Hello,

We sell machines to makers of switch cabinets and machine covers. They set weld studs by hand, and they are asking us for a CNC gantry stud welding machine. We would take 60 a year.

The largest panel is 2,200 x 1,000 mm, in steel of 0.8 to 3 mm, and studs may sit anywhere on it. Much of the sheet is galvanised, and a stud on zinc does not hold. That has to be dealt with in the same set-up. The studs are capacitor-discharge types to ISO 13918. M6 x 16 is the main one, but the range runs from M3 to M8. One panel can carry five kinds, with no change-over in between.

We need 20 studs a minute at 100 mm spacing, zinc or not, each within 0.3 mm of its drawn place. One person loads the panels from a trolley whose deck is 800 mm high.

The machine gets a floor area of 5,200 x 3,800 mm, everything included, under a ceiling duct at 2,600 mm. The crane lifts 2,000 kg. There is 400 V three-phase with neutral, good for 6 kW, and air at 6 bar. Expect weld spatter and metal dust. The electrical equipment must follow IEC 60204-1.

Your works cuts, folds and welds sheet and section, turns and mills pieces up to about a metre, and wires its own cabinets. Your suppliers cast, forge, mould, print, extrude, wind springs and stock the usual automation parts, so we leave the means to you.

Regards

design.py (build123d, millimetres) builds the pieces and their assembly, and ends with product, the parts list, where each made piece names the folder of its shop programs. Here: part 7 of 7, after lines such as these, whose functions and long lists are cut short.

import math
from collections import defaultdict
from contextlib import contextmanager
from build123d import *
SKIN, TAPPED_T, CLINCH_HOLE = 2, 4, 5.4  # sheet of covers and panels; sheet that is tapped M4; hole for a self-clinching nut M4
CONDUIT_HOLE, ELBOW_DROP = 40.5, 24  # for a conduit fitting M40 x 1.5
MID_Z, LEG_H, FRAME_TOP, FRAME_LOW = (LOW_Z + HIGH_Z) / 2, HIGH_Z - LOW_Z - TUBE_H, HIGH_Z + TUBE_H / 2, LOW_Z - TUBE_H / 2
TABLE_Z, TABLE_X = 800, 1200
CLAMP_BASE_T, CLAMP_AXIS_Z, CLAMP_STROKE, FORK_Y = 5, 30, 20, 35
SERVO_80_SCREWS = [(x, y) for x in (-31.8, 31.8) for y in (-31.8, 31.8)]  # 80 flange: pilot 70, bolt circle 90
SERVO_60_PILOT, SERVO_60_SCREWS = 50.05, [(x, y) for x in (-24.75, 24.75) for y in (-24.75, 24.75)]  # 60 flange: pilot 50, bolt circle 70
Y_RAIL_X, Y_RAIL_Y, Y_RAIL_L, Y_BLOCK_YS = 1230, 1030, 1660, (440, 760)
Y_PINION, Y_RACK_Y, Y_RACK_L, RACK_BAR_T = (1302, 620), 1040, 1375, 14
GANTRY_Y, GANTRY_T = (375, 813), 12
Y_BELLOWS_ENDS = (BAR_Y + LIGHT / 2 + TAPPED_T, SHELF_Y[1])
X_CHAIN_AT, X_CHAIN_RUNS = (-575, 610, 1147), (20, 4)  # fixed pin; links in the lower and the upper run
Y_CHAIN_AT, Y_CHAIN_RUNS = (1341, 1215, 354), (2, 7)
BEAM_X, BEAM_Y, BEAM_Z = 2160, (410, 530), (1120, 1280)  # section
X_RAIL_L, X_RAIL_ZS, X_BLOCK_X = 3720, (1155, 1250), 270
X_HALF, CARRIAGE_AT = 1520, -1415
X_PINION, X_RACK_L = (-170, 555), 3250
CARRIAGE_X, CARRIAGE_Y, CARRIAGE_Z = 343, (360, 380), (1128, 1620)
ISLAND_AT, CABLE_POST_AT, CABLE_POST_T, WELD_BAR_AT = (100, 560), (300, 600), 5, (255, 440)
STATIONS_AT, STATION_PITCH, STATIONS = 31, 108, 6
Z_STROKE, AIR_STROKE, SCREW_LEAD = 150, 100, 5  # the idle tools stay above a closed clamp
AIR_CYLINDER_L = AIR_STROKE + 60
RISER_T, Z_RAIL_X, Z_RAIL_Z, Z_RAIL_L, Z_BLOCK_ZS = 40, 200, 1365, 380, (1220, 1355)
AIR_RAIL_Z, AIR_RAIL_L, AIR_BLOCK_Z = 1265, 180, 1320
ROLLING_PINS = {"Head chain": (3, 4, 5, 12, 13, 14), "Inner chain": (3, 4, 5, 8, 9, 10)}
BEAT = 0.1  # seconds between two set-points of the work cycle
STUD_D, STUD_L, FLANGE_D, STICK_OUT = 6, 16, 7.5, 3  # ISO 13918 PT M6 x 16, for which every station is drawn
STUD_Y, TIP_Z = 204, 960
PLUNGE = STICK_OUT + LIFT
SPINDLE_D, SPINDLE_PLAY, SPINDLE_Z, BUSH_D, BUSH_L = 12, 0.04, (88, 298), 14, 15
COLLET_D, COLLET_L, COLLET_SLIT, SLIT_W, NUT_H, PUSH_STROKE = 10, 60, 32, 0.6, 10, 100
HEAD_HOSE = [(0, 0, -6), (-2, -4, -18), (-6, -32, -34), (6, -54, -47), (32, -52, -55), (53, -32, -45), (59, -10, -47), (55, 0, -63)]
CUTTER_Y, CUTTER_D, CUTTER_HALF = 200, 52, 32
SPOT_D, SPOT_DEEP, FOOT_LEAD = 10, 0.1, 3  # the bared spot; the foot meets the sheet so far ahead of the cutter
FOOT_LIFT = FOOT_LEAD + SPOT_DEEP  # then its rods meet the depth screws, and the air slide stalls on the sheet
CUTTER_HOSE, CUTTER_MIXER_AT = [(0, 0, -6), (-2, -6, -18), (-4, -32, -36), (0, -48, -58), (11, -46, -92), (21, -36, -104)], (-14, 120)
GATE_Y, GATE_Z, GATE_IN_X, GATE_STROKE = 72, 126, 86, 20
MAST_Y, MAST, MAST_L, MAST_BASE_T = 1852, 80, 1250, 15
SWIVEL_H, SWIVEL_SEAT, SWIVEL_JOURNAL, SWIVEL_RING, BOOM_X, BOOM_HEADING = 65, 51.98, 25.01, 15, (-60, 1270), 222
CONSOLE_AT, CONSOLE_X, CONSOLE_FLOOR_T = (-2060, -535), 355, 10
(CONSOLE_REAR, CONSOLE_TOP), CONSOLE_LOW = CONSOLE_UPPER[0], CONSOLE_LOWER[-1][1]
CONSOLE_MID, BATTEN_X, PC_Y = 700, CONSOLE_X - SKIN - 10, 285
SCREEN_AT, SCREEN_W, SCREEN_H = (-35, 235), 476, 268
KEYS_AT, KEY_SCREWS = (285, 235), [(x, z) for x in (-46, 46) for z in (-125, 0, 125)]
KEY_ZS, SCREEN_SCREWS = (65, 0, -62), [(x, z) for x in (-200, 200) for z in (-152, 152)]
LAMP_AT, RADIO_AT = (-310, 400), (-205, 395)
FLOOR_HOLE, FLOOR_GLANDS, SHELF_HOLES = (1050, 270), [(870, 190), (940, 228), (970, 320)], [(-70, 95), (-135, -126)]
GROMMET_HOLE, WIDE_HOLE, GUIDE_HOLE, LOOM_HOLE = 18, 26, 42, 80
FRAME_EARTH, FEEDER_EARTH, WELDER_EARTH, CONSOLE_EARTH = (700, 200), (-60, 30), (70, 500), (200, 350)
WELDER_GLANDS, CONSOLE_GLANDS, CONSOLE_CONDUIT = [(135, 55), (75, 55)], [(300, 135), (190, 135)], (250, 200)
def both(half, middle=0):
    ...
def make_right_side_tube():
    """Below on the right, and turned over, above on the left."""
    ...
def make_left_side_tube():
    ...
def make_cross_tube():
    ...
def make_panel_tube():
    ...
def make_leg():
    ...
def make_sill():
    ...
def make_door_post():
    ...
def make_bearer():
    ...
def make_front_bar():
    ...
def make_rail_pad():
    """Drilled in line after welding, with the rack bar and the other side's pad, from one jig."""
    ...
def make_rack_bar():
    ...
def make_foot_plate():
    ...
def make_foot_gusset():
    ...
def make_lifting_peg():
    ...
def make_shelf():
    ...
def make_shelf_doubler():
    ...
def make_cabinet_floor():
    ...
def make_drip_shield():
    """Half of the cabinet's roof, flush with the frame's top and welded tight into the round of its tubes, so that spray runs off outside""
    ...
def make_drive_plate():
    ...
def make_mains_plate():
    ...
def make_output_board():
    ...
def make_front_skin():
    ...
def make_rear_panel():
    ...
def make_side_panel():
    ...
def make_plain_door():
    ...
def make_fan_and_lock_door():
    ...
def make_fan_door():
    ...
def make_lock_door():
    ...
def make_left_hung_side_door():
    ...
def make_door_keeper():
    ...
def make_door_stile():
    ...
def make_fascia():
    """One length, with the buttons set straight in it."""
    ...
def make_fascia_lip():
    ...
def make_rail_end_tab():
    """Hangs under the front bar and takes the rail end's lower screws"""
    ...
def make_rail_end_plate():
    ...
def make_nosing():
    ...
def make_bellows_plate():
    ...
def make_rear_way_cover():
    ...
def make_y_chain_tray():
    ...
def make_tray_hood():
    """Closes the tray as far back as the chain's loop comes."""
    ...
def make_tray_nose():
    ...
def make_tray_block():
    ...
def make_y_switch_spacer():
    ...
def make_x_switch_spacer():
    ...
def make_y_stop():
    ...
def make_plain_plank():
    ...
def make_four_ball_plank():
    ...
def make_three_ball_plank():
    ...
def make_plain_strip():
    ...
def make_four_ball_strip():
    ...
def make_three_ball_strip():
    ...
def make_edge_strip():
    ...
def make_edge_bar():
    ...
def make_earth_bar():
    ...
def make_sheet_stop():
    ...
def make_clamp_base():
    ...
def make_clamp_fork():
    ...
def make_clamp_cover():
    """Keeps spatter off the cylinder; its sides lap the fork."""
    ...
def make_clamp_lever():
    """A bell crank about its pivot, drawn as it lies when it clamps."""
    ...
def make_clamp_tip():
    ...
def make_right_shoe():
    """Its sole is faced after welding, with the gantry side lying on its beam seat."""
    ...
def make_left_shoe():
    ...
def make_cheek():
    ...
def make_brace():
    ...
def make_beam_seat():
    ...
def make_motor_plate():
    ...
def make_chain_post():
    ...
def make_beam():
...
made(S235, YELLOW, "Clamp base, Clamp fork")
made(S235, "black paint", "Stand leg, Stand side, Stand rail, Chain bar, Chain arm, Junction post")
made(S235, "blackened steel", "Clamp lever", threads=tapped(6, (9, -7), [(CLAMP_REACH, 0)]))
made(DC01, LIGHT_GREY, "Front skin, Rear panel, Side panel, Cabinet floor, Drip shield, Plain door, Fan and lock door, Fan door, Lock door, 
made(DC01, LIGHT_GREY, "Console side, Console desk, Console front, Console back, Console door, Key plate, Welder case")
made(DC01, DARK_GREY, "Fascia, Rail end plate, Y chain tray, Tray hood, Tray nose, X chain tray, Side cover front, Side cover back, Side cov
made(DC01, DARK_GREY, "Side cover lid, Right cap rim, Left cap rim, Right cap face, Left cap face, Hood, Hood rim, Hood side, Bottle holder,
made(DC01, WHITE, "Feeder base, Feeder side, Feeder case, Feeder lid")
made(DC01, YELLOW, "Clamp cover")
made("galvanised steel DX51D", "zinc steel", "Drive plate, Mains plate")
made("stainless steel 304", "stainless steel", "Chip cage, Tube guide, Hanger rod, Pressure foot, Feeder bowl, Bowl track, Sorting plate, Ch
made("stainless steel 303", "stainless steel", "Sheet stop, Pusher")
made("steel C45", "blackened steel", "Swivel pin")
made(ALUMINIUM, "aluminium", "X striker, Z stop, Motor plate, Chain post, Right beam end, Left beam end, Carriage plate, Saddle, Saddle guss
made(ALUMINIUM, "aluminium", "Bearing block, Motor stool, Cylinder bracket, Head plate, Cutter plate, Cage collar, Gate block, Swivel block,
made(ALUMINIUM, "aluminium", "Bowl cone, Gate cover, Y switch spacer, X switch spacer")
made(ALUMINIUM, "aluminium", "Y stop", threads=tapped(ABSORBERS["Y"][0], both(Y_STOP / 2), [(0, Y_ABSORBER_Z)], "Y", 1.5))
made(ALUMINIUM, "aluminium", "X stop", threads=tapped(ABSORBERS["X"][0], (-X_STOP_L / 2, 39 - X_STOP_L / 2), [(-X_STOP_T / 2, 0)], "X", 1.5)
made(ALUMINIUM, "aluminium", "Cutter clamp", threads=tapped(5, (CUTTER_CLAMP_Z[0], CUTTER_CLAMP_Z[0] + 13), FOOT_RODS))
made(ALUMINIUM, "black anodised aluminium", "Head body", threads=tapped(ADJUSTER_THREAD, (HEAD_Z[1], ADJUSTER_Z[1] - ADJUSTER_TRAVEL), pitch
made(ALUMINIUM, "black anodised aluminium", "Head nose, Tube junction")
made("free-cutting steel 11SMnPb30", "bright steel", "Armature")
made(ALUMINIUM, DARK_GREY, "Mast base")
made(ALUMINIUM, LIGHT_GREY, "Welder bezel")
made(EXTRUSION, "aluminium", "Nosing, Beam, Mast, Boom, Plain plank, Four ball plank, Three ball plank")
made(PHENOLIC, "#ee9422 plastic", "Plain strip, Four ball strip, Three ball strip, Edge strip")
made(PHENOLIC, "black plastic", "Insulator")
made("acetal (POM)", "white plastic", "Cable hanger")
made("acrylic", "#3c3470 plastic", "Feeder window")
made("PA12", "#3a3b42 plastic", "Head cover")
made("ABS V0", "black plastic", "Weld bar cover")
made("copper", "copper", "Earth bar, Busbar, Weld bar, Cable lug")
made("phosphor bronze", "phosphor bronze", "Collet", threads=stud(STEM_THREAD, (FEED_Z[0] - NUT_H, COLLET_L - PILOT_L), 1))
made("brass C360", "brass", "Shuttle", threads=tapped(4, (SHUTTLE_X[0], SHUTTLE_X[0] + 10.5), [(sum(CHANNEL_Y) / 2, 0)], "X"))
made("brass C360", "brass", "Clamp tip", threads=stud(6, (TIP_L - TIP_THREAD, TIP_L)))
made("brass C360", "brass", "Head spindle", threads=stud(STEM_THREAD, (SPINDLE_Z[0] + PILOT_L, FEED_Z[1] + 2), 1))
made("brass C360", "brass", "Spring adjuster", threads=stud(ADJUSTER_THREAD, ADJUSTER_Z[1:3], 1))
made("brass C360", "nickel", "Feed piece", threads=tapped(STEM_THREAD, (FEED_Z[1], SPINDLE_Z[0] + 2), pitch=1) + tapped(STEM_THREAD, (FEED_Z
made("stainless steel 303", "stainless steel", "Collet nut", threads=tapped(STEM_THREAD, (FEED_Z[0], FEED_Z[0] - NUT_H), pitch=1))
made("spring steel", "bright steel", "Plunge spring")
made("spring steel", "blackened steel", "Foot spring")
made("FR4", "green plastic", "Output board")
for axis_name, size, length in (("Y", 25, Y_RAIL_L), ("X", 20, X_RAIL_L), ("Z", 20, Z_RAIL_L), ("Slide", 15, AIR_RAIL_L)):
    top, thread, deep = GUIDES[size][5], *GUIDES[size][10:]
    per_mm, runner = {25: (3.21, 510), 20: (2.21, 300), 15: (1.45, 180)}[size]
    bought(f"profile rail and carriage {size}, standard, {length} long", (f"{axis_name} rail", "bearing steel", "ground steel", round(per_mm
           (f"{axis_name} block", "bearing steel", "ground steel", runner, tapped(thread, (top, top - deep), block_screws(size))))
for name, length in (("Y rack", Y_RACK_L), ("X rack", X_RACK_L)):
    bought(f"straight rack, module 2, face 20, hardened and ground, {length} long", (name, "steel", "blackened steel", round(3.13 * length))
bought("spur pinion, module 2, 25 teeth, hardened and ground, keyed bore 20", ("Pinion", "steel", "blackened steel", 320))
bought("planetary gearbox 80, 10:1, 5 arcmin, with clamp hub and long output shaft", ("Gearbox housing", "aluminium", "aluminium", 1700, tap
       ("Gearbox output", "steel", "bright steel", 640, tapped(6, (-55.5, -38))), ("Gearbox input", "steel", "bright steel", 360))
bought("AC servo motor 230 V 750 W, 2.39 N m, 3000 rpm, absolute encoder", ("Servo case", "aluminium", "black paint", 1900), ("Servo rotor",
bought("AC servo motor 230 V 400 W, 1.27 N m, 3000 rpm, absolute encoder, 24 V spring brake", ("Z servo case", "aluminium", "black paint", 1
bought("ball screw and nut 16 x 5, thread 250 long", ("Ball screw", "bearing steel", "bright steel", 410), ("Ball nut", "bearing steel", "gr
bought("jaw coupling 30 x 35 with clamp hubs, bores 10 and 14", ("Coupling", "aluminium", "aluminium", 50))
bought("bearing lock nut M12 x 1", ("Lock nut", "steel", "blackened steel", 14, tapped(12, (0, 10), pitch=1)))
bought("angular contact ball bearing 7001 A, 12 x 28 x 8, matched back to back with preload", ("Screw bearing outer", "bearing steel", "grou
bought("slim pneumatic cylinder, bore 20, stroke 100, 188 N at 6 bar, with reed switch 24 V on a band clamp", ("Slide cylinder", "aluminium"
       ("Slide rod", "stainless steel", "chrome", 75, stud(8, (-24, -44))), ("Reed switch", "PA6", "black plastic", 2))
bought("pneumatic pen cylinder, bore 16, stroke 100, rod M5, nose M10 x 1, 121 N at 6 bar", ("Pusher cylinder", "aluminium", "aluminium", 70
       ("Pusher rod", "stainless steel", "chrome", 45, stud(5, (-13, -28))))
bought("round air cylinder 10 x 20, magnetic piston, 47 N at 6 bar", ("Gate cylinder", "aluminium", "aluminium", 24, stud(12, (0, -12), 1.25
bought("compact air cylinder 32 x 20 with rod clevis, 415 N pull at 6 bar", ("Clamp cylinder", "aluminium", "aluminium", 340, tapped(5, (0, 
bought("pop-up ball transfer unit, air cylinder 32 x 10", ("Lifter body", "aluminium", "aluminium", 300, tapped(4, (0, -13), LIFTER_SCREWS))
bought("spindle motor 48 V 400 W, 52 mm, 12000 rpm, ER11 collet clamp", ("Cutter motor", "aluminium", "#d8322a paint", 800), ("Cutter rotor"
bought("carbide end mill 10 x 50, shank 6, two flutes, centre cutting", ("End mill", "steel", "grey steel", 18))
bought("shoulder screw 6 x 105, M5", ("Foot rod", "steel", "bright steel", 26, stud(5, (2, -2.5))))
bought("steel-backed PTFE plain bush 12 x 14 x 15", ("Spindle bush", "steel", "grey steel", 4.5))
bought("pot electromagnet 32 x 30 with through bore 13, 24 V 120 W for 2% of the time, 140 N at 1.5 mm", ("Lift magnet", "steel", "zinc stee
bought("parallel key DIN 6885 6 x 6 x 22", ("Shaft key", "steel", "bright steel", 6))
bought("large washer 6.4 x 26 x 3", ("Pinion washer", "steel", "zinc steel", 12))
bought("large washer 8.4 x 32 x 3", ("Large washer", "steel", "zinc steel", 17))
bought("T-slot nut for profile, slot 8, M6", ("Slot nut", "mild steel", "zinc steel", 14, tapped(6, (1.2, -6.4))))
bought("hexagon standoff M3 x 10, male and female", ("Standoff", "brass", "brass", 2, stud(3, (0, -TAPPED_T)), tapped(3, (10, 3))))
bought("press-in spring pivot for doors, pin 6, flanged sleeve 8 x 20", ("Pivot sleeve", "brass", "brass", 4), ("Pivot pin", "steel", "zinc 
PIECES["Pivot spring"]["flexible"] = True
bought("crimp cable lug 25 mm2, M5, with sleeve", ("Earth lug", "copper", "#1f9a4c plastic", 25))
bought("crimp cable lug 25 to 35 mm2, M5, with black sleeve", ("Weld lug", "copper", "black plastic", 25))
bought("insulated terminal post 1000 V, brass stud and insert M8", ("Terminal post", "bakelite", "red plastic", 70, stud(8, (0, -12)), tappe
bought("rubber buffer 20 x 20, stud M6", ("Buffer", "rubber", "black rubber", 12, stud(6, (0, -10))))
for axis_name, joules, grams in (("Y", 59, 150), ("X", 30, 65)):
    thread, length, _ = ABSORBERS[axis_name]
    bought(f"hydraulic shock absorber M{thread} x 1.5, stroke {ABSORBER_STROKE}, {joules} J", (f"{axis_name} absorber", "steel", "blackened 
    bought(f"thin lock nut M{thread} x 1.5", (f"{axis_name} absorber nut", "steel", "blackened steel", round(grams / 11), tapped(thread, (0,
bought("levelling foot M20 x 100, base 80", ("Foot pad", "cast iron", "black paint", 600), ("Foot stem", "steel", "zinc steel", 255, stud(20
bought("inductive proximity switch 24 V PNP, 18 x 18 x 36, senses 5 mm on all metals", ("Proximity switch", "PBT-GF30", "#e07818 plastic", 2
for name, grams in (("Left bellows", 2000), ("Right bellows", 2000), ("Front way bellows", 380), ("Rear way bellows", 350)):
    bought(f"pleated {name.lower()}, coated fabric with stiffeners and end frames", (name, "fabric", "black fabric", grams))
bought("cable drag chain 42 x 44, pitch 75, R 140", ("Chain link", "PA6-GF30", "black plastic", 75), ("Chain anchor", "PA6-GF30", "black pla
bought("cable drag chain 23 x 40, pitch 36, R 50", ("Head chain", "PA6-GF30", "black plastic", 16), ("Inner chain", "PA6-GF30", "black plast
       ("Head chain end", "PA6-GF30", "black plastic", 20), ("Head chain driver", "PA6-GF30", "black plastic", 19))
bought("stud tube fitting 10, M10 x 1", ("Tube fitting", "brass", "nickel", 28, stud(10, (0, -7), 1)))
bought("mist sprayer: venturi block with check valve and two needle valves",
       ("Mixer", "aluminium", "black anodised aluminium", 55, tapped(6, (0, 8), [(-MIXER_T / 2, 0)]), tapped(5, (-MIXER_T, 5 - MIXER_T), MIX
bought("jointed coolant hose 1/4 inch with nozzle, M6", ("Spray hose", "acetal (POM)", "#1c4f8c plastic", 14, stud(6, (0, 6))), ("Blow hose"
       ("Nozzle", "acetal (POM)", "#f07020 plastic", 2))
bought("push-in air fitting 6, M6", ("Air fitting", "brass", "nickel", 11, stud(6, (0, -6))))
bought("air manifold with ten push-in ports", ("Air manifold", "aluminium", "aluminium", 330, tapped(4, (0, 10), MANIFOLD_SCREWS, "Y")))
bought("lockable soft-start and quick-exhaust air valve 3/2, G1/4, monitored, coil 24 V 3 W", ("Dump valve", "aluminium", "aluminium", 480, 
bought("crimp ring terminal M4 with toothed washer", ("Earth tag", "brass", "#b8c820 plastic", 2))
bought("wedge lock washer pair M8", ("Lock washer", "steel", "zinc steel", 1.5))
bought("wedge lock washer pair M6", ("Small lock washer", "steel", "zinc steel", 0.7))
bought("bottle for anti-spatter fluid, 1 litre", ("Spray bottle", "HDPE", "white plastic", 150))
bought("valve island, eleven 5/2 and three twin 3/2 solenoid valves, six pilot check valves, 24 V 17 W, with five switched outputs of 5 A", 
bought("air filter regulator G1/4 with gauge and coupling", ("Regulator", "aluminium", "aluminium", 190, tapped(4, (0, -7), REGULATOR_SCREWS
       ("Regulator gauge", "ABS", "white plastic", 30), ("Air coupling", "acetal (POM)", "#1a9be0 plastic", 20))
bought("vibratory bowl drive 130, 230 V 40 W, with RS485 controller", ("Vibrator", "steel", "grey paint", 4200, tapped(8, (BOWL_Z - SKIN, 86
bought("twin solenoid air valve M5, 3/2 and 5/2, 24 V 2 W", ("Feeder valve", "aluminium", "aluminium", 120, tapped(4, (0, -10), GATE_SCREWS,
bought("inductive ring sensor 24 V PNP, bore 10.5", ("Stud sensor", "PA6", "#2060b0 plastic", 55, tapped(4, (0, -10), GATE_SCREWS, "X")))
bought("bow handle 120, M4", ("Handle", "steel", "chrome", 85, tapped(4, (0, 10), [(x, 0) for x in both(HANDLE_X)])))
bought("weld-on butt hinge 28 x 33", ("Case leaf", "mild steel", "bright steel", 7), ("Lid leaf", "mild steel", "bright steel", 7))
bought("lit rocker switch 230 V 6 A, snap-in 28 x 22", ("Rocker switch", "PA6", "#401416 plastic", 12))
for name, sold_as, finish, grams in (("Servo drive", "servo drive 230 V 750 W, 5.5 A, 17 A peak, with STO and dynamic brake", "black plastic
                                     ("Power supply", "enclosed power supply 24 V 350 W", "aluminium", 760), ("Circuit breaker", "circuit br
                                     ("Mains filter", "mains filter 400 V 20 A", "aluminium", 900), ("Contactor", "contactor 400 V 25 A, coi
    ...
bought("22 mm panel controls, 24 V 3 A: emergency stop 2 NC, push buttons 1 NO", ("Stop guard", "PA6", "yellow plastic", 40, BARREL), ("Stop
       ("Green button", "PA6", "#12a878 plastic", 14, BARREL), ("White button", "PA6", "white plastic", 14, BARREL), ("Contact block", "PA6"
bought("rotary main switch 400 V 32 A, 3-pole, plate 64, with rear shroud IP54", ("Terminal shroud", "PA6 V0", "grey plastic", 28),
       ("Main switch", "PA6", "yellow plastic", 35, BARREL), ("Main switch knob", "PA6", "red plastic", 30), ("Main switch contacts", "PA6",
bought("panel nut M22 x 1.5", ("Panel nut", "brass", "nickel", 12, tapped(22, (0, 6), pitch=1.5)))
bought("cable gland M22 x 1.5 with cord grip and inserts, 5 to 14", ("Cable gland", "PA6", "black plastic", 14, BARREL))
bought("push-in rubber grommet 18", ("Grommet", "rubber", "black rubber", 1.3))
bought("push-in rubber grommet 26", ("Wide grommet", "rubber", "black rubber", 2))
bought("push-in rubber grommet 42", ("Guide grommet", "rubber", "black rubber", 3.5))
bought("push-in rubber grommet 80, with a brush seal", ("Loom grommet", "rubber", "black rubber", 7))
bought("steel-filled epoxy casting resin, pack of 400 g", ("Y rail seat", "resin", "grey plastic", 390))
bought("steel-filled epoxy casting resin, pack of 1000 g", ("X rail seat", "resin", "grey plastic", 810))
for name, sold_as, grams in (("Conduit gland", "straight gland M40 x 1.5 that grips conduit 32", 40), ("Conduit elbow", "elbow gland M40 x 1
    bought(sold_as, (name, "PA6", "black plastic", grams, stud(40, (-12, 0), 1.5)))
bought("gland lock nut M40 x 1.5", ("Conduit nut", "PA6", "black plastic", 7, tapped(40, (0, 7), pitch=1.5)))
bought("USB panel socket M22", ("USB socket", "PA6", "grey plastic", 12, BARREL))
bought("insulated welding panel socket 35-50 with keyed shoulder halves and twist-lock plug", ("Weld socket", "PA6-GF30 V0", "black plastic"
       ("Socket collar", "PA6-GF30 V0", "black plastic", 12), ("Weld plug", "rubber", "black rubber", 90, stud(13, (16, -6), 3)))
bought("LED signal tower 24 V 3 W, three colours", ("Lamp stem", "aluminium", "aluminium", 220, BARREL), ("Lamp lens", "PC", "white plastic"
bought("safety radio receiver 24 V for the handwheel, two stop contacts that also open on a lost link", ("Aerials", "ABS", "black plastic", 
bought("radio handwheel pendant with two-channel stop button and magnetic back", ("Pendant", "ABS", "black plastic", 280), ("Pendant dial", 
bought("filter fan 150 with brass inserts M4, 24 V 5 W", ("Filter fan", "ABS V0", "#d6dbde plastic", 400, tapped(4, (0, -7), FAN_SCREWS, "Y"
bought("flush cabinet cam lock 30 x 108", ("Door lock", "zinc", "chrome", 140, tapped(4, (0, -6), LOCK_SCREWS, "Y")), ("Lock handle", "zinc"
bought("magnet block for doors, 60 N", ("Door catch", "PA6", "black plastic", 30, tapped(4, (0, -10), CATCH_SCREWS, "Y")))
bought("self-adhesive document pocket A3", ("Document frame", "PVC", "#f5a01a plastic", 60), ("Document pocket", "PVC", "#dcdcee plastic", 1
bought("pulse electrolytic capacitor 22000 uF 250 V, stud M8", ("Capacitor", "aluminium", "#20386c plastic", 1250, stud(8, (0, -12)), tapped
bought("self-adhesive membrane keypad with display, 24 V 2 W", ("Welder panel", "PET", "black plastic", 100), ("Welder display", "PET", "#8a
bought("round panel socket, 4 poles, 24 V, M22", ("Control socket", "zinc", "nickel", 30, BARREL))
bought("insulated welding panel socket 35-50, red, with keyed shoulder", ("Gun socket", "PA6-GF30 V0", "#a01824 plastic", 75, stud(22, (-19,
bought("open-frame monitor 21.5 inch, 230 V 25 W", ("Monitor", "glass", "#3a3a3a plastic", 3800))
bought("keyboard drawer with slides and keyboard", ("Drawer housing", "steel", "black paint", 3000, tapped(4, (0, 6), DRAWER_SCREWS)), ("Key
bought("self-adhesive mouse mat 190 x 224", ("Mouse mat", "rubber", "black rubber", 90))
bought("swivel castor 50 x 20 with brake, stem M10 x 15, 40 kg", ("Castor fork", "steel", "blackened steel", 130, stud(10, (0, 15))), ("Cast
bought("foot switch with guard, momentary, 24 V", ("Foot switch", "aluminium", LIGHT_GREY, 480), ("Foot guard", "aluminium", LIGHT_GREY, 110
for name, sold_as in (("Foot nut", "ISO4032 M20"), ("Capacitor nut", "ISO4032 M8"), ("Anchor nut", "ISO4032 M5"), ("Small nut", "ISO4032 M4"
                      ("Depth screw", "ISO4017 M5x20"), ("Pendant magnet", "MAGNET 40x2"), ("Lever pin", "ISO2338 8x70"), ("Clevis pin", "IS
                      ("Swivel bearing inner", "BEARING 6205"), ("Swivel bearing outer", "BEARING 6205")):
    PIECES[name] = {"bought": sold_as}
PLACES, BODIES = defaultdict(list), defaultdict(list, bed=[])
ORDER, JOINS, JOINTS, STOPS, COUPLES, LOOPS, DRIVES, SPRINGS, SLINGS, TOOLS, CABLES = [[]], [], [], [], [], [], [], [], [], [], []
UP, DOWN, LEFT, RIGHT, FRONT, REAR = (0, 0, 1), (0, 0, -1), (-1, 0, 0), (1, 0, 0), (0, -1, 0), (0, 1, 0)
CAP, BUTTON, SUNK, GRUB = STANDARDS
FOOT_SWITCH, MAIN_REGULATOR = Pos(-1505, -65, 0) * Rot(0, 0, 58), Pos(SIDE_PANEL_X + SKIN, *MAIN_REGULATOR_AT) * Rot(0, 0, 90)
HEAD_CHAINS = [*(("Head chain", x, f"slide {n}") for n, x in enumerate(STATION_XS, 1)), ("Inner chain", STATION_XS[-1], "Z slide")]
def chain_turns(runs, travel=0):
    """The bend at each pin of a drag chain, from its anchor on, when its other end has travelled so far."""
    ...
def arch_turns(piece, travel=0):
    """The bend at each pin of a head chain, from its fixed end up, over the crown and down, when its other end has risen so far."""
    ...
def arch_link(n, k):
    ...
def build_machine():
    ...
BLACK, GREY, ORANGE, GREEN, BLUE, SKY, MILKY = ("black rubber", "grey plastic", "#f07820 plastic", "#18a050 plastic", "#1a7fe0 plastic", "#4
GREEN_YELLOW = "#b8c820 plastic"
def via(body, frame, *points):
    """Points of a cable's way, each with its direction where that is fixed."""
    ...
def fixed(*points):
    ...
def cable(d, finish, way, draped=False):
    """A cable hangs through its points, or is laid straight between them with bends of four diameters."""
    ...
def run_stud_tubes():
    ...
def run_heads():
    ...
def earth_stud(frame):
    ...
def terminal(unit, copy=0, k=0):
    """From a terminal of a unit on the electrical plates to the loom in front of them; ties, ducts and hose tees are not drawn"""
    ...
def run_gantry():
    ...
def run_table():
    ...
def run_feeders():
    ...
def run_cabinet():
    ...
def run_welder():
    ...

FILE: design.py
def run_console():
    frame, (x, y) = Pos(*CONSOLE_AT), FLOOR_HOLE
    keys = frame * screen_plane() * Pos(KEYS_AT[0], 0, KEYS_AT[1])
    port = lambda k: via("bed", frame, (119 - 14 * k, PC_Y + 94, CONSOLE_LOW + CONSOLE_FLOOR_T + 67), (119 - 14 * k, PC_Y + 94, 260))
    outlet = lambda u, z: via("bed", frame, (u, CONSOLE_REAR - 30, z, REAR), (u, CONSOLE_REAR + 36, z, REAR))
    gland = lambda u, v: fixed((-1270, v, 6, RIGHT), (-u - 35, v, 6, RIGHT), (-u, v, 36, UP), (-u, v, 150))
    loop = fixed((-1790, 150, 330, (0.2, 1, 0.3)), (-1687, 620, 215, (0.2, 1, -0.8)), (-1560, 700, 30, (0, -1, -0.5)), (-1575, 400, 17, FRONT), (-1440, 250, 17, RIGHT))
    low = FRAME_LOW - SKIN - ELBOW_DROP
    conduit = outlet(*CONSOLE_CONDUIT) + loop + fixed((-x - 60, y, low, RIGHT), (-x - 25, y, low, RIGHT))
    cable(32, BLACK, conduit[1:], True)
    trunk = conduit + fixed((-x, y, FRAME_LOW, UP), (-x, y, 110, UP))
    cable(8, BLACK, port(0) + trunk + fixed((-x, 200, 200)) + terminal("Terminal row", 1, 8)[::-1])
    cable(6, GREY, port(1) + trunk + terminal("Motion controller", 0, 11)[::-1])
    way = via("bed", frame, (RADIO_AT[0] + 6, RADIO_AT[1], CONSOLE_TOP - 14), (RADIO_AT[0] + 6, RADIO_AT[1], 900), (230, 370, 300))
    cable(5, GREY, way + trunk + fixed((-x, 200, 200)) + terminal("Safety relay")[::-1])  # the pendant's stop contacts, and 24 V for its receiver
    swings = [[(-1700, 110, 300, (1, 0.6, 0)), (-1640, 200, 120, DOWN), (-1540, 310, 6, RIGHT)], [(-1960, 250, 30, (0, 1, -0.4)), (-1850, 310, 6, (1, -0.2, 0)), (-1460, 232, 6, RIGHT)]]
    for z, (u, v), swing, hole, end in zip(KEY_ZS, CONSOLE_GLANDS, swings, FLOOR_GLANDS[::-1], (("Safety relay",), ("Motion controller", 0, 6))):
        way = via("bed", keys, (0, 42, z), (0, 70, z)) + via("bed", frame, (u, 370, 900), (u, 370, v)) + outlet(u, v) + fixed(*swing) + gland(*hole)
        cable(10, BLACK, way + terminal(*end)[::-1])
    screen, stud_at = frame * screen_plane() * Pos(SCREEN_AT[0], 0, SCREEN_AT[1]), frame * Pos(*CONSOLE_EARTH, CONSOLE_LOW + CONSOLE_FLOOR_T)
    cable(6, BLACK, via("bed", screen, (60, 35, -100), (60, 80, -100)) + via("bed", frame, (230, 370, 260)) + trunk + fixed((-x, 200, 200)) + terminal("Terminal row", 1, 9)[::-1])
    cable(4, GREEN_YELLOW, earth_stud(stud_at) + via("bed", stud_at, (30, -36, 120)) + trunk + fixed((-x, 200, 200)) + terminal("Terminal row", 1, 11)[::-1])
    for k, start in enumerate((via("bed", screen, (0, 35, -100), (0, 80, -100)), via("bed", keys, (0, 12, KEY_ZS[2]), (0, 80, KEY_ZS[2])),
                               *[via("bed", frame, (*at, CONSOLE_TOP - 14), (*at, 900)) for at in (LAMP_AT, RADIO_AT)]), 2):
        cable(5, BLACK, start + port(k)[::-1])
    way = via("bed", FOOT_SWITCH, (0, 72, 40, REAR), (0, 95, 40, REAR)) + fixed((-1620, 150, 65, (0.4, 1, 0)), (-1450, 222, 6, RIGHT))
    cable(10, BLACK, way + gland(*FLOOR_GLANDS[0]) + terminal("Motion controller", 0, 6)[::-1])


def run_cables():
    run_stud_tubes()
    run_heads()
    run_gantry()
    run_table()
    run_feeders()
    run_cabinet()
    run_welder()
    run_console()


# ---------------------------------------------------------------- work cycle

def chain_pose(x, y):
    """X and Y stand so; the drag chains have rolled to suit, and the boom has followed the carriage."""
    bearing = lambda u, v: math.degrees(math.atan2(CABLE_POST_AT[1] + v - MAST_Y, CARRIAGE_AT + u))
    pose = {"X": x, "Y": y, "boom": round(bearing(x, y) - bearing(0, 0), 1)}
    for axis, runs, travel in (("X", X_CHAIN_RUNS, -x), ("Y", Y_CHAIN_RUNS, y)):
        pose.update({f"{axis} link {k}": round(now - drawn, 3) for k, (drawn, now) in enumerate(zip(chain_turns(runs), chain_turns(runs, travel)), 1)})
    return pose


def tool_pose(z, station=0, stroke=0):
    """Z and one air slide stand so, and the head chains have rolled to suit."""
    pose = {"Z": z, **({f"slide {station}": stroke} if station else {})}
    for n, (piece, _, _) in enumerate(HEAD_CHAINS, 1):
        if station in (0, n):
            turns = zip(arch_turns(piece), arch_turns(piece, z - stroke))
            pose.update({arch_link(n, k): round(now - drawn, 3) for k, (drawn, now) in enumerate(turns, 1) if k in ROLLING_PINS[piece][:-1]})
    return pose


def beat(seconds, *poses):
    return {"move": {name: value for pose in poses for name, value in pose.items()}, "seconds": seconds, "steady": True}


def traverse(start, end, beats):
    """X, Y and Z move together."""
    spots = [[round(a + (b - a) * k / beats, 1) for a, b in zip(start, end)] for k in range(1, beats + 1)]
    return [beat(BEAT, chain_pose(x, y), tool_pose(z)) for x, y, z in spots]


def stroke_tool(z, station, stroke, down, work, back):
    """An air slide goes down to the sheet, its tool works, and it comes back."""
    high, low = (tool_pose(z, station, round(AIR_STROKE * k / 3)) for k in (1, 2))
    return [beat(BEAT, high), beat(BEAT, low), beat(BEAT, tool_pose(z, station, stroke), down), *(beat(BEAT, pose) for pose in work),
            beat(BEAT, low, back), beat(BEAT, high), beat(BEAT, tool_pose(z, station))]


def work_cycle():
    """The cutter bares a spot, and the fifth head takes a stud, sets it there, lifts it and fires; sheet and stud are not drawn"""
    head, weld = STATIONS - 1, TABLE_Z + 3 + AIR_STROKE - TIP_Z  # on a sheet of 3
    shuttle, pusher, plunge = (f"{name} {head}" for name in ("shuttle", "pusher", "plunge"))
    x, y, cut = spot = (1100, 550, weld - 2)  # the cutter's slide has 2 of its stroke left for an uneven sheet
    return [*traverse((0, 0, 0), spot, 18),
            *stroke_tool(cut, STATIONS, AIR_STROKE - 2 + SPOT_DEEP, {"pressure foot": FOOT_LIFT, "cutter": 120}, [{"cutter": 240, shuttle: GATE_STROKE}], {"pressure foot": 0, "cutter": 360}),
            *traverse(spot, (x + STATION_PITCH, y + CUTTER_Y - STUD_Y, weld), 3),
            beat(0.4, {shuttle: 0, pusher: PUSH_STROKE}),
            *stroke_tool(weld, head, AIR_STROKE, {plunge: STICK_OUT}, [{plunge: PLUNGE}, {plunge: STICK_OUT}], {plunge: 0}),
            beat(0.3, {pusher: 0})]


def copies(name, piece):
    return [place * piece for place in PLACES[name]]


if __name__ == "__main__":
    build_machine()
    assembly = Compound(children=[
        *copies("Left side tube", make_left_side_tube()),  # Left side tube
        *copies("Right side tube", make_right_side_tube()),  # Right side tube
        *copies("Cross tube", make_cross_tube()),  # Cross tube
        *copies("Panel tube", make_panel_tube()),  # Panel tube
        *copies("Leg", make_leg()),  # Leg
        *copies("Door post", make_door_post()),  # Door post
        *copies("Drip shield", make_drip_shield()),  # Drip shield
        *copies("Sill", make_sill()),  # Sill
        *copies("Bearer", make_bearer()),  # Bearer
        *copies("Front bar", make_front_bar()),  # Front bar
        *copies("Side panel", make_side_panel()),  # Side panel
        *copies("Tray block", make_tray_block()),  # Tray block
        *copies("Door keeper", make_door_keeper()),  # Door keeper
        *copies("Door stile", make_door_stile()),  # Door stile
        *copies("Cabinet floor", make_cabinet_floor()),  # Cabinet floor
        *copies("Rail pad", make_rail_pad()),  # Rail pad
        *copies("Rack bar", make_rack_bar()),  # Rack bar
        *copies("Bellows plate", make_bellows_plate()),  # Bellows plate
        *copies("Rail end tab", make_rail_end_tab()),  # Rail end tab
        *copies("Rear way cover", make_rear_way_cover()),  # Rear way cover
        *copies("Lifting peg", make_lifting_peg()),  # Lifting peg
        *copies("Foot plate", make_foot_plate()),  # Foot plate
        *copies("Foot gusset", make_foot_gusset()),  # Foot gusset
        *copies("Shelf", make_shelf()),  # Shelf
        *copies("Shelf doubler", make_shelf_doubler()),  # Shelf doubler
        *copies("Foot pad", make_foot_pad()),  # Foot pad
        *copies("Foot stem", make_foot_stem()),  # Foot stem
        *copies("Foot nut", nut(20, 30, 18)),  # Foot nut
        *copies("Drive plate", make_drive_plate()),  # Drive plate
        *copies("Loom grommet", grommet(LOOM_HOLE)),  # Loom grommet
        *copies("Conduit gland", make_conduit_gland()),  # Conduit gland
        *copies("Conduit elbow", make_conduit_elbow()),  # Conduit elbow
        *copies("Blanking plug", conduit_fitting(0)),  # Blanking plug
        *copies("Conduit nut", nut(40, 50, 7)),  # Conduit nut
        *copies("Dump valve", make_dump_valve()),  # Dump valve
        *copies("Stop head", make_stop_head()),  # Stop head
        *copies("Cable gland", make_cable_gland()),  # Cable gland
        *copies("Panel nut", nut(22, 27, 6)),  # Panel nut
        *copies("Earth tag", make_earth_tag()),  # Earth tag
        *copies("Small nut", nut(4, 7, 3.2)),  # Small nut
        *copies("Door catch", make_door_catch()),  # Door catch
        *copies("Mains plate", make_mains_plate()),  # Mains plate
        *copies("Servo drive", gear("Servo drive")),  # Servo drive
        *copies("Motion controller", gear("Motion controller")),  # Motion controller
        *copies("Power supply", gear("Power supply")),  # Power supply
        *copies("Terminal row", gear("Terminal row")),  # Terminal row
        *copies("Circuit breaker", gear("Circuit breaker")),  # Circuit breaker
        *copies("Mains filter", gear("Mains filter")),  # Mains filter
        *copies("Contactor", gear("Contactor")),  # Contactor
        *copies("Safety relay", gear("Safety relay")),  # Safety relay
        *copies("Spindle driver", gear("Spindle driver")),  # Spindle driver
        *copies("Table valve", gear("Table valve")),  # Table valve
        *copies("Standoff", make_standoff()),  # Standoff
        *copies("Output board", make_output_board()),  # Output board
        *copies("Regulator", make_regulator()),  # Regulator
        *copies("Regulator knob", make_regulator_knob()),  # Regulator knob
        *copies("Regulator gauge", make_regulator_gauge()),  # Regulator gauge
        *copies("Air coupling", make_air_coupling()),  # Air coupling
        *copies("Grommet", grommet(GROMMET_HOLE)),  # Grommet
        *copies("Air manifold", make_air_manifold()),  # Air manifold
        *copies("Plain plank", make_plain_plank()),  # Plain plank
        *copies("Four ball plank", make_four_ball_plank()),  # Four ball plank
        *copies("Four ball strip", make_four_ball_strip()),  # Four ball strip
        *copies("Lifter body", make_lifter_body()),  # Lifter body
        *copies("Lifter ball", make_lifter_ball()),  # Lifter ball
        *copies("Three ball plank", make_three_ball_plank()),  # Three ball plank
        *copies("Three ball strip", make_three_ball_strip()),  # Three ball strip
        *copies("Slot nut", make_slot_nut()),  # Slot nut
        *copies("Plain strip", make_plain_strip()),  # Plain strip
        *copies("Edge bar", make_edge_bar()),  # Edge bar
        *copies("Edge strip", make_edge_strip()),  # Edge strip
        *copies("Earth bar", make_earth_bar()),  # Earth bar
        *copies("Earth lug", crimp_lug()),  # Earth lug
        *copies("Sheet stop", make_sheet_stop()),  # Sheet stop
        *copies("Clamp base", make_clamp_base()),  # Clamp base
        *copies("Clamp fork", make_clamp_fork()),  # Clamp fork
        *copies("Clamp cover", make_clamp_cover()),  # Clamp cover
        *copies("Clamp cylinder", make_clamp_cylinder()),  # Clamp cylinder
        *copies("Clamp rod", make_clamp_rod()),  # Clamp rod
        *copies("Clamp lever", make_clamp_lever()),  # Clamp lever
        *copies("Lever pin", ring(8, 0, (0, 2 * FORK_Y))),  # Lever pin
        *copies("Clevis pin", ring(6, 0, (0, 18))),  # Clevis pin
        *copies("Clamp tip", make_clamp_tip()),  # Clamp tip
        *copies("Front skin", make_front_skin()),  # Front skin
        *copies("Rear panel", make_rear_panel()),  # Rear panel
        *copies("Pivot sleeve", make_pivot_sleeve()),  # Pivot sleeve
        *copies("Plain door", make_plain_door()),  # Plain door
        *copies("Pivot pin", make_pivot_pin()),  # Pivot pin
        *copies("Pivot spring", ring(6.5, 5.3, (-19, -4))),  # Pivot spring
        *copies("Fan and lock door", make_fan_and_lock_door()),  # Fan and lock door
        *copies("Filter fan", make_filter_fan()),  # Filter fan
        *copies("Door lock", make_door_lock()),  # Door lock
        *copies("Lock handle", make_lock_handle()),  # Lock handle
        *copies("Lock cam", make_lock_cam()),  # Lock cam
        *copies("Fan door", make_fan_door()),  # Fan door
        *copies("Lock door", make_lock_door()),  # Lock door
        *copies("Left hung side door", make_left_hung_side_door()),  # Left hung side door
        *copies("Fascia", make_fascia()),  # Fascia
        *copies("Fascia lip", make_fascia_lip()),  # Fascia lip
        *copies("Clinch nut", make_clinch_nut()),  # Clinch nut
        *copies("Stop guard", make_stop_guard()),  # Stop guard
        *copies("Contact block", make_contact_block()),  # Contact block
        *copies("White button", panel_fitting([(15, 0), (15, 9), (12, 11), (11, 13), (0, 13)])),  # White button
        *copies("Green button", panel_fitting([(15, 0), (15, 9), (12, 11), (11, 13), (0, 13)])),  # Green button
        *copies("Main switch", make_main_switch()),  # Main switch
        *copies("Main switch knob", make_main_switch_knob()),  # Main switch knob
        *copies("Main switch contacts", make_contact_block()),  # Main switch contacts
        *copies("Terminal shroud", make_terminal_shroud()),  # Terminal shroud
        *copies("Rail end plate", make_rail_end_plate()),  # Rail end plate
        *copies("Nosing", make_nosing()),  # Nosing
        *copies("Y rail seat", rail_seat(25, Y_RAIL_L)),  # Y rail seat
        *copies("Y rail", guide_rail(25, Y_RAIL_L)),  # Y rail
        *copies("Y block", guide_block(25)),  # Y block
        *copies("Y rack", rack(Y_RACK_L)),  # Y rack
        *copies("Y stop", make_y_stop()),  # Y stop
        *copies("Y absorber", shock_absorber("Y")),  # Y absorber
        *copies("Y absorber nut", absorber_nut("Y")),  # Y absorber nut
        *copies("Buffer", make_buffer()),  # Buffer
        *copies("Y switch spacer", make_y_switch_spacer()),  # Y switch spacer
        *copies("Proximity switch", make_proximity_switch()),  # Proximity switch
        *copies("Y chain tray", make_y_chain_tray()),  # Y chain tray
        *copies("Tray hood", make_tray_hood()),  # Tray hood
        *copies("Tray nose", make_tray_nose()),  # Tray nose
        *copies("Left shoe", make_left_shoe()),  # Left shoe
        *copies("Cheek", make_cheek()),  # Cheek
        *copies("Brace", make_brace()),  # Brace
        *copies("Beam seat", make_beam_seat()),  # Beam seat
        *copies("Gearbox housing", make_gearbox_housing()),  # Gearbox housing
        *copies("Gearbox output", make_gearbox_output()),  # Gearbox output
        *copies("Gearbox input", make_gearbox_input()),  # Gearbox input
        *copies("Motor plate", make_motor_plate()),  # Motor plate
        *copies("Shaft key", make_shaft_key()),  # Shaft key
        *copies("Pinion", make_pinion()),  # Pinion
        *copies("Pinion washer", ring(26, 6.4, (0, 3))),  # Pinion washer
        *copies("Small lock washer", lock_washer(6)),  # Small lock washer
        *copies("Servo case", servo_case(80, 135, 70, 19, SERVO_80_SCREWS)),  # Servo case
        *copies("Servo rotor", servo_rotor(80, 135, 19, 35)),  # Servo rotor
        *copies("Right shoe", make_right_shoe()),  # Right shoe
        *copies("Beam", make_beam()),  # Beam
        *copies("X rail seat", rail_seat(20, X_RAIL_L)),  # X rail seat
        *copies("X rail", guide_rail(20, X_RAIL_L)),  # X rail
        *copies("X block", guide_block(20)),  # X block
        *copies("X rack", rack(X_RACK_L)),  # X rack
        *copies("X switch spacer", make_x_switch_spacer()),  # X switch spacer
        *copies("X stop", make_x_stop()),  # X stop
        *copies("X absorber", shock_absorber("X")),  # X absorber
        *copies("X absorber nut", absorber_nut("X")),  # X absorber nut
        *copies("X striker", make_x_striker()),  # X striker
        *copies("Dowel 6x20", dowel_pin(6, 20)),  # Dowel 6x20
        *copies("Left beam end", make_left_beam_end()),  # Left beam end
        *copies("Right beam end", make_right_beam_end()),  # Right beam end
        *copies("X chain tray", make_x_chain_tray()),  # X chain tray
        *copies("Carriage plate", make_carriage_plate()),  # Carriage plate
        *copies("Saddle", make_saddle()),  # Saddle
        *copies("Saddle gusset", make_saddle_gusset()),  # Saddle gusset
        *copies("Riser", make_riser()),  # Riser
        *copies("Z block", guide_block(20)),  # Z block
        *copies("Nut housing", make_nut_housing()),  # Nut housing
        *copies("Z plate", make_z_plate()),  # Z plate
        *copies("Z rail", guide_rail(20, Z_RAIL_L)),  # Z rail
        *copies("Cylinder bracket", make_cylinder_bracket()),  # Cylinder bracket
        *copies("Bearing block", make_bearing_block()),  # Bearing block
        *copies("Screw bearing outer", ring(28, 17.6, (0, 8))),  # Screw bearing outer
        *copies("Screw bearing inner", ring(17.1, 12, (0, 8))),  # Screw bearing inner
        *copies("Ball screw", make_ball_screw()),  # Ball screw
        *copies("Ball nut", make_ball_nut()),  # Ball nut
        *copies("Lock nut", ring(18, 12, (0, 10))),  # Lock nut
        *copies("Motor stool", make_motor_stool()),  # Motor stool
        *copies("Coupling", make_coupling()),  # Coupling
        *copies("Z servo case", servo_case(60, 150, 50, 14, SERVO_60_SCREWS)),  # Z servo case
        *copies("Z servo rotor", servo_rotor(60, 150, 14, 30)),  # Z servo rotor
        *copies("Z stop", make_z_stop()),  # Z stop
        *copies("Slide rail", guide_rail(15, AIR_RAIL_L)),  # Slide rail
        *copies("Slide block", guide_block(15)),  # Slide block
        *copies("Head plate", make_head_plate()),  # Head plate
        *copies("Thin nut", nut(8, 13, 4)),  # Thin nut
        *copies("Slide cylinder", round_cylinder(27, 20, AIR_CYLINDER_L, 22, 18, 8)),  # Slide cylinder
        *copies("Slide rod", piston_rod(20, AIR_CYLINDER_L, 8, AIR_STROKE, 44)),  # Slide rod
        *copies("Reed switch", make_reed_switch()),  # Reed switch
        *copies("Head body", make_head_body()),  # Head body
        *copies("Spindle bush", ring(BUSH_D + 0.04, SPINDLE_D + 0.04, (0, BUSH_L))),  # Spindle bush
        *copies("Cable lug", make_cable_lug()),  # Cable lug
        *copies("Plunge spring", make_plunge_spring()),  # Plunge spring
        *copies("Head spindle", make_head_spindle()),  # Head spindle
        *copies("Weld lug", crimp_lug()),  # Weld lug
        *copies("Feed piece", make_feed_piece()),  # Feed piece
        *copies("Collet", make_collet()),  # Collet
        *copies("Collet nut", make_collet_nut()),  # Collet nut
        *copies("Head nose", make_head_nose()),  # Head nose

        *copies("Spring adjuster", make_spring_adjuster()),  # Spring adjuster
        *copies("Armature", make_armature()),  # Armature
        *copies("Lift magnet", make_lift_magnet()),  # Lift magnet
        *copies("Pusher cylinder", round_cylinder(18.3, 16, 147, 10, 8, 5)),  # Pusher cylinder
        *copies("Pusher rod", piston_rod(16, 147, 5, PUSH_STROKE, 28)),  # Pusher rod
        *copies("Pusher", make_pusher()),  # Pusher
        *copies("Head cover", make_head_cover()),  # Head cover
        *copies("Tube fitting", make_tube_fitting()),  # Tube fitting
        *copies("Insulator", make_insulator()),  # Insulator
        *copies("Dowel 4x10", dowel_pin(4, 10)),  # Dowel 4x10
        *copies("Mixer", make_mixer()),  # Mixer
        *copies("Flow valve", make_flow_valve()),  # Flow valve
        *copies("Spray hose", jointed_hose(HEAD_HOSE)),  # Spray hose
        *copies("Nozzle", make_nozzle()),  # Nozzle
        *copies("Cutter plate", make_cutter_plate()),  # Cutter plate
        *copies("Cutter clamp", make_cutter_clamp()),  # Cutter clamp
        *copies("Cutter motor", make_cutter_motor()),  # Cutter motor
        *copies("Cutter rotor", make_cutter_rotor()),  # Cutter rotor
        *copies("End mill", make_end_mill()),  # End mill
        *copies("Cage collar", make_cage_collar()),  # Cage collar
        *copies("Foot rod", make_foot_rod()),  # Foot rod
        *copies("Depth screw", make_depth_screw()),  # Depth screw
        *copies("Foot spring", make_foot_spring()),  # Foot spring
        *copies("Pressure foot", make_pressure_foot()),  # Pressure foot
        *copies("Chip cage", make_chip_cage()),  # Chip cage
        *copies("Blow hose", jointed_hose(CUTTER_HOSE)),  # Blow hose
        *copies("Chain bar", make_chain_bar()),  # Chain bar
        *copies("Chain arm", make_chain_arm()),  # Chain arm
        *copies("Junction post", make_junction_post()),  # Junction post
        *copies("Tube junction", make_tube_junction()),  # Tube junction
        *copies("Inner chain", make_inner_chain()),  # Inner chain
        *copies("Head chain end", head_chain_end(False)),  # Head chain end
        *copies("Head chain driver", head_chain_end(True)),  # Head chain driver
        *copies("Head chain", make_head_chain()),  # Head chain
        *copies("Chain post", make_chain_post()),  # Chain post
        *copies("Chain anchor", chain_end(False)),  # Chain anchor
        *copies("Chain link", make_chain_link()),  # Chain link
        *copies("Chain driver", chain_end(True)),  # Chain driver
        *copies("Anchor nut", nut(5, 8, 4.7)),  # Anchor nut
        *copies("Side cover wrap", make_side_cover_wrap()),  # Side cover wrap
        *copies("Side cover front", make_side_cover_front()),  # Side cover front
        *copies("Side cover back", make_side_cover_back()),  # Side cover back
        *copies("Side cover lid", make_side_cover_lid()),  # Side cover lid
        *copies("Left cap rim", make_left_cap_rim()),  # Left cap rim
        *copies("Left cap face", make_left_cap_face()),  # Left cap face
        *copies("Right cap rim", make_right_cap_rim()),  # Right cap rim
        *copies("Right cap face", make_right_cap_face()),  # Right cap face
        *copies("Document frame", make_document_frame()),  # Document frame
        *copies("Document pocket", make_document_pocket()),  # Document pocket
        *copies("Front way bellows", y_bellows(GANTRY_Y[0] - SKIN - Y_BELLOWS_ENDS[0], 48)),  # Front way bellows
        *copies("Rear way bellows", y_bellows(Y_BELLOWS_ENDS[1] - GANTRY_Y[1] - SKIN, 44)),  # Rear way bellows
        *copies("Left bellows", x_bellows(BEAM_X + CARRIAGE_AT - CARRIAGE_X)),  # Left bellows
        *copies("Right bellows", x_bellows(BEAM_X - CARRIAGE_AT - CARRIAGE_X)),  # Right bellows
        *copies("Valve island", make_valve_island()),  # Valve island
        *copies("Cable post", make_cable_post()),  # Cable post
        *copies("Wide grommet", grommet(WIDE_HOLE)),  # Wide grommet
        *copies("Terminal post", make_terminal_post()),  # Terminal post
        *copies("Weld bar", make_weld_bar()),  # Weld bar
        *copies("Weld bar cover", make_weld_bar_cover()),  # Weld bar cover
        *copies("Bottle holder", make_bottle_holder()),  # Bottle holder
        *copies("Holder floor", make_holder_floor()),  # Holder floor
        *copies("Spray bottle", make_spray_bottle()),  # Spray bottle
        *copies("Hood side", make_hood_side()),  # Hood side
        *copies("Hood strap", make_hood_strap()),  # Hood strap
        *copies("Hood", make_hood()),  # Hood
        *copies("Hood rim", make_hood_rim()),  # Hood rim
        *copies("Mast base", make_mast_base()),  # Mast base
        *copies("Mast", make_mast()),  # Mast
        *copies("Swivel block", make_swivel_block()),  # Swivel block
        *copies("Swivel bearing outer", ring(52, 33.7, (0, SWIVEL_RING))),  # Swivel bearing outer
        *copies("Swivel bearing inner", ring(33.6, 25, (0, SWIVEL_RING))),  # Swivel bearing inner
        *copies("Swivel pin", make_swivel_pin()),  # Swivel pin
        *copies("Large washer", ring(32, 8.4, (0, 3))),  # Large washer
        *copies("Lock washer", lock_washer(8)),  # Lock washer
        *copies("Boom", make_boom()),  # Boom
        *copies("Hanger rod", make_hanger_rod()),  # Hanger rod
        *copies("Cable hanger", make_cable_hanger()),  # Cable hanger
        *copies("Rod post", make_rod_post()),  # Rod post
        *copies("Tube guide", make_tube_guide()),  # Tube guide
        *copies("Guide grommet", grommet(GUIDE_HOLE)),  # Guide grommet
        *copies("Feeder base", make_feeder_base()),  # Feeder base
        *copies("Feeder side", make_feeder_side()),  # Feeder side
        *copies("Gate block", make_gate_block()),  # Gate block
        *copies("Shuttle", make_shuttle()),  # Shuttle
        *copies("Gate cylinder", round_cylinder(15, 10, 60, 12, 12, 4)),  # Gate cylinder
        *copies("Gate rod", piston_rod(10, 60, 4, GATE_STROKE, 28)),  # Gate rod
        *copies("Gate cover", make_gate_cover()),  # Gate cover
        *copies("Air fitting", make_air_fitting()),  # Air fitting
        *copies("Chute rail", make_chute_rail()),  # Chute rail
        *copies("Chute fence", make_chute_fence()),  # Chute fence
        *copies("Chute wiper", make_chute_wiper()),  # Chute wiper
        *copies("Feeder valve", make_feeder_valve()),  # Feeder valve
        *copies("Stud sensor", make_stud_sensor()),  # Stud sensor
        *copies("Vibrator", make_vibrator()),  # Vibrator
        *copies("Feeder bowl", make_feeder_bowl()),  # Feeder bowl
        *copies("Bowl cone", make_bowl_cone()),  # Bowl cone
        *copies("Bowl track", make_bowl_track()),  # Bowl track
        *copies("Sorting plate", make_sorting_plate()),  # Sorting plate
        *copies("Feeder case", make_feeder_case()),  # Feeder case
        *copies("Feeder lid", make_feeder_lid()),  # Feeder lid
        *copies("Case leaf", make_case_leaf()),  # Case leaf
        *copies("Lid leaf", make_lid_leaf()),  # Lid leaf
        *copies("Feeder window", make_feeder_window()),  # Feeder window
        *copies("Handle", make_handle()),  # Handle
        *copies("Rocker switch", make_rocker_switch()),  # Rocker switch
        *copies("Stand leg", make_stand_leg()),  # Stand leg
        *copies("Stand side", make_stand_side()),  # Stand side
        *copies("Stand rail", make_stand_rail()),  # Stand rail
        *copies("Welder floor", make_welder_floor()),  # Welder floor
        *copies("Capacitor", make_capacitor()),  # Capacitor
        *copies("Capacitor nut", nut(8, 13, 6.8)),  # Capacitor nut
        *copies("Busbar", make_busbar()),  # Busbar
        *copies("Charging transformer", gear("Charging transformer")),  # Charging transformer
        *copies("Thyristor module", gear("Thyristor module")),  # Thyristor module
        *copies("Discharge unit", gear("Discharge unit")),  # Discharge unit
        *copies("Freewheel diode", gear("Freewheel diode")),  # Freewheel diode
        *copies("Weld monitor", gear("Weld monitor")),  # Weld monitor
        *copies("Welder case", make_welder_case()),  # Welder case
        *copies("Welder side", make_welder_side()),  # Welder side
        *copies("Welder panel", make_welder_panel()),  # Welder panel
        *copies("Socket plate", make_socket_plate()),  # Socket plate
        *copies("Welder bezel", make_welder_bezel()),  # Welder bezel
        *copies("Keypad frame", make_keypad_frame()),  # Keypad frame
        *copies("Welder display", make_welder_display()),  # Welder display
        *copies("Welder key", make_welder_key()),  # Welder key
        *copies("Control socket", make_control_socket()),  # Control socket
        *copies("Gun socket", make_weld_socket()),  # Gun socket
        *copies("Weld socket", make_weld_socket()),  # Weld socket
        *copies("Socket collar", ring(44, 22.2, (0, 8))),  # Socket collar
        *copies("Weld plug", make_weld_plug()),  # Weld plug
        *copies("Console front", make_console_front()),  # Console front
        *copies("Console sill", make_console_sill()),  # Console sill
        *copies("Console floor", make_console_floor()),  # Console floor
        *copies("Console desk", make_console_desk()),  # Console desk
        *copies("Screen batten", make_screen_batten()),  # Screen batten
        *copies("Console side", make_console_side()),  # Console side
        *copies("Console batten", make_console_batten()),  # Console batten
        *copies("Castor fork", make_castor_fork()),  # Castor fork
        *copies("Castor wheel", ring(50, 6.1, both(10))),  # Castor wheel
        *copies("Industrial PC", gear("Industrial PC")),  # Industrial PC
        *copies("Drawer housing", make_drawer_housing()),  # Drawer housing
        *copies("Keyboard drawer", make_keyboard_drawer()),  # Keyboard drawer
        *copies("Monitor", make_monitor()),  # Monitor
        *copies("Key plate", make_key_plate()),  # Key plate
        *copies("Stop collar", make_stop_collar()),  # Stop collar
        *copies("USB socket", panel_fitting([(13, 0), (13, 3), (8, 3), (8, -6), (0, -6)])),  # USB socket
        *copies("Lamp stem", panel_fitting([(26, 0), (26, 6), (16, 10), (16, 52), (11, 56), (11, 90), (25, 140), (25, 175), (0, 175)])),  # Lamp stem
        *copies("Lamp lens", ring(50, 0, (175, 330))),  # Lamp lens
        *copies("Aerials", make_aerials()),  # Aerials
        *copies("Console door", make_console_door()),  # Console door
        *copies("Console back", make_console_back()),  # Console back
        *copies("Mouse mat", make_mouse_mat()),  # Mouse mat
        *copies("Pendant magnet", ring(40, 0, (0, 2))),  # Pendant magnet
        *copies("Pendant", make_pendant()),  # Pendant
        *copies("Pendant dial", ring(58, 0, (0, 20))),  # Pendant dial
        *copies("Pendant stop", ring(28, 0, (0, 24))),  # Pendant stop
        *copies("Cap screw M4x35", screw(CAP, 4, 35)),  # Cap screw M4x35
        *copies("Cap screw M3x16", screw(CAP, 3, 16)),  # Cap screw M3x16
        *copies("Cap screw M6x60", screw(CAP, 6, 60)),  # Cap screw M6x60
        *copies("Cap screw M6x70", screw(CAP, 6, 70)),  # Cap screw M6x70
        *copies("Cap screw M5x80", screw(CAP, 5, 80)),  # Cap screw M5x80
        *copies("Cap screw M3x45", screw(CAP, 3, 45)),  # Cap screw M3x45
        *copies("Foot switch", make_foot_switch()),  # Foot switch
        *copies("Foot guard", make_foot_guard()),  # Foot guard
        *copies("Foot pedal", make_foot_pedal()),  # Foot pedal
        *copies("Button screw M4x6", screw(BUTTON, 4, 6)),  # Button screw M4x6
        *copies("Button screw M4x8", screw(BUTTON, 4, 8)),  # Button screw M4x8
        *copies("Button screw M4x10", screw(BUTTON, 4, 10)),  # Button screw M4x10
        *copies("Button screw M4x12", screw(BUTTON, 4, 12)),  # Button screw M4x12
        *copies("Button screw M4x16", screw(BUTTON, 4, 16)),  # Button screw M4x16
        *copies("Button screw M5x10", screw(BUTTON, 5, 10)),  # Button screw M5x10
        *copies("Button screw M5x12", screw(BUTTON, 5, 12)),  # Button screw M5x12
        *copies("Button screw M6x12", screw(BUTTON, 6, 12)),  # Button screw M6x12
        *copies("Cap screw M3x6", screw(CAP, 3, 6)),  # Cap screw M3x6
        *copies("Cap screw M3x20", screw(CAP, 3, 20)),  # Cap screw M3x20
        *copies("Cap screw M3x25", screw(CAP, 3, 25)),  # Cap screw M3x25
        *copies("Cap screw M4x6", screw(CAP, 4, 6)),  # Cap screw M4x6
        *copies("Cap screw M4x10", screw(CAP, 4, 10)),  # Cap screw M4x10
        *copies("Cap screw M4x12", screw(CAP, 4, 12)),  # Cap screw M4x12
        *copies("Cap screw M4x16", screw(CAP, 4, 16)),  # Cap screw M4x16
        *copies("Cap screw M4x20", screw(CAP, 4, 20)),  # Cap screw M4x20
        *copies("Cap screw M4x25", screw(CAP, 4, 25)),  # Cap screw M4x25
        *copies("Cap screw M5x10", screw(CAP, 5, 10)),  # Cap screw M5x10
        *copies("Cap screw M5x12", screw(CAP, 5, 12)),  # Cap screw M5x12
        *copies("Cap screw M5x16", screw(CAP, 5, 16)),  # Cap screw M5x16
        *copies("Cap screw M5x20", screw(CAP, 5, 20)),  # Cap screw M5x20
        *copies("Cap screw M5x25", screw(CAP, 5, 25)),  # Cap screw M5x25
        *copies("Cap screw M5x30", screw(CAP, 5, 30)),  # Cap screw M5x30
        *copies("Cap screw M5x40", screw(CAP, 5, 40)),  # Cap screw M5x40
        *copies("Cap screw M5x90", screw(CAP, 5, 90)),  # Cap screw M5x90
        *copies("Cap screw M6x12", screw(CAP, 6, 12)),  # Cap screw M6x12
        *copies("Cap screw M6x16", screw(CAP, 6, 16)),  # Cap screw M6x16
        *copies("Cap screw M6x20", screw(CAP, 6, 20)),  # Cap screw M6x20
        *copies("Cap screw M6x25", screw(CAP, 6, 25)),  # Cap screw M6x25
        *copies("Cap screw M6x30", screw(CAP, 6, 30)),  # Cap screw M6x30
        *copies("Cap screw M6x35", screw(CAP, 6, 35)),  # Cap screw M6x35
        *copies("Cap screw M6x40", screw(CAP, 6, 40)),  # Cap screw M6x40
        *copies("Cap screw M6x45", screw(CAP, 6, 45)),  # Cap screw M6x45
        *copies("Cap screw M6x50", screw(CAP, 6, 50)),  # Cap screw M6x50
        *copies("Cap screw M6x80", screw(CAP, 6, 80)),  # Cap screw M6x80
        *copies("Cap screw M8x20", screw(CAP, 8, 20)),  # Cap screw M8x20
        *copies("Cap screw M8x25", screw(CAP, 8, 25)),  # Cap screw M8x25
        *copies("Cap screw M8x30", screw(CAP, 8, 30)),  # Cap screw M8x30
        *copies("Cap screw M8x50", screw(CAP, 8, 50)),  # Cap screw M8x50
        *copies("Countersunk screw M4x50", screw(SUNK, 4, 50)),  # Countersunk screw M4x50
        *copies("Countersunk screw M6x50", screw(SUNK, 6, 50)),  # Countersunk screw M6x50
        *copies("Set screw M5x8", screw(GRUB, 5, 8)),  # Set screw M5x8
        *copies("Set screw M5x10", screw(GRUB, 5, 10)),  # Set screw M5x10
    ])

    product = {
        "name": "CNC gantry stud welding machine",
        "yearly": 60,
        "pieces": PIECES,
        "bodies": BODIES,
        "joins": JOINS,
        "joints": JOINTS,
        "stops": STOPS,
        "loops": LOOPS,
        "couples": COUPLES,
        "springs": SPRINGS,
        "slings": SLINGS,
        "drives": DRIVES,
        "tolerances": {"together": [["Beam", "Beam seat"]]},  # the dowel holes are reamed through both once the gantry is square
        "tools": TOOLS,
        # 400 V 3N 20 A: mains cord 5 x 4 mm2, main switch, circuit breaker, mains filter, fuse terminal row 2.
        #   Its earth bar has a lead to a stud on the frame, the main switch's fascia, each feeder, the welder and the console; the feeders' and the welder's cases
        #   and the socket plate have studs and leads of their own, and the motor cables' earth cores bond gantry, carriage and cutter.
        # 230 V 16 A a phase, through both contactors: four servo drives (right Y, left Y, X, Z; 5.5 A, 17 A peak), the spindle driver and, by fuse terminal row 3,
        #   the welder's charger and the six feeders through their rocker switches.
        #   Each servo has an orange power cable 4 x 1.5 mm2 and a green encoder cable from its drive, through the Y chain and, for X and Z, the X chain.
        # 230 V from terminal row 2, each on a fuse of its own: the console's PC and monitor, the 24 V supply.
        # 48 V 10 A from the spindle driver: the cutter's motor, by a grey cable through both chains and the sixth head chain.
        # 24 V 14 A from the power supply by fuse terminal row 1: motion controller, safety relay, radio receiver, both door fans.
        #   Controller inputs: four limit switches, start buttons, foot switch, the relay's state. Its bus cable commands the valve island, which takes the Z switch and six reed switches.
        #   The island's five outputs of 5 A pulse the lift magnets, one at a time for 40 ms, each by a cable 2 x 0.75 mm2 through its head's chain.
        #   Each feeder's own controller works its twin valve, reads its ring sensor and reports over RS485.
        #   Output board, 0.5 A a channel: Z brake (a pair in the Z power cable), clamp valve, ball lifter valve.
        #   The welder's output board fires the thyristor and enables the charger. The controller gives the charger its set-point for each stud, and fires only
        #   when the weld monitor reports that voltage on the bank and the stud on the sheet.
        # Stop circuit: the stop buttons on rail and console and the pendant's receiver lie in series on the safety relay's two channels.
        #   At once it takes the 24 V from both output boards (Z brake closes, table valves drop, no shot), the valve island's coils and the dump valve, and the controller brakes the axes.
        #   After 0.3 s it opens the drives' STO and drops both contactors, which stops the feeders and discharges the bank.
        #   The white button resets the relay.
        # 50 to 200 V from the bank of 132 mF, 165 J to 2.6 kJ: plus, earth bar, clamps, sheet, stud, collet, feed piece, spindle, head lead, weld bar, 35 mm2 cable on the boom, thyristor, minus.
        #   The thyristor lies in the heads' leg, so the weld bar and the heads are dead except for the 3 ms of a shot. A freewheel diode across the sockets keeps the bank from reversing.
        # Air, 6 bar: main regulator, dump valve, manifold; from it the valve island (slides, by the inner chain; pushers and sprayers, by the head chains), the two table valves (clamps, ball lifters) and each feeder's regulator and twin valve.
        #   Without current the dump valve shuts the supply and vents all of them; pilot check valves keep the raised slides from sinking.
        "cables": CABLES,
        "order": ORDER[0],
        "show": work_cycle(),
        "carries": [{"on": [name for name in BODIES["bed"] if name.startswith(("Plain strip", "Four ball strip", "Three ball strip"))], "newtons": 3100}],  # a steel plate 2400 x 1650 x 10
        # Connected load: servos 2650 W, charger 1500, cutter 400, feeders 240, 24 V supply 350, PC and monitor 100.
        "spec": {"grams": 1750000, "volts": 400, "watts": 5240},
    }
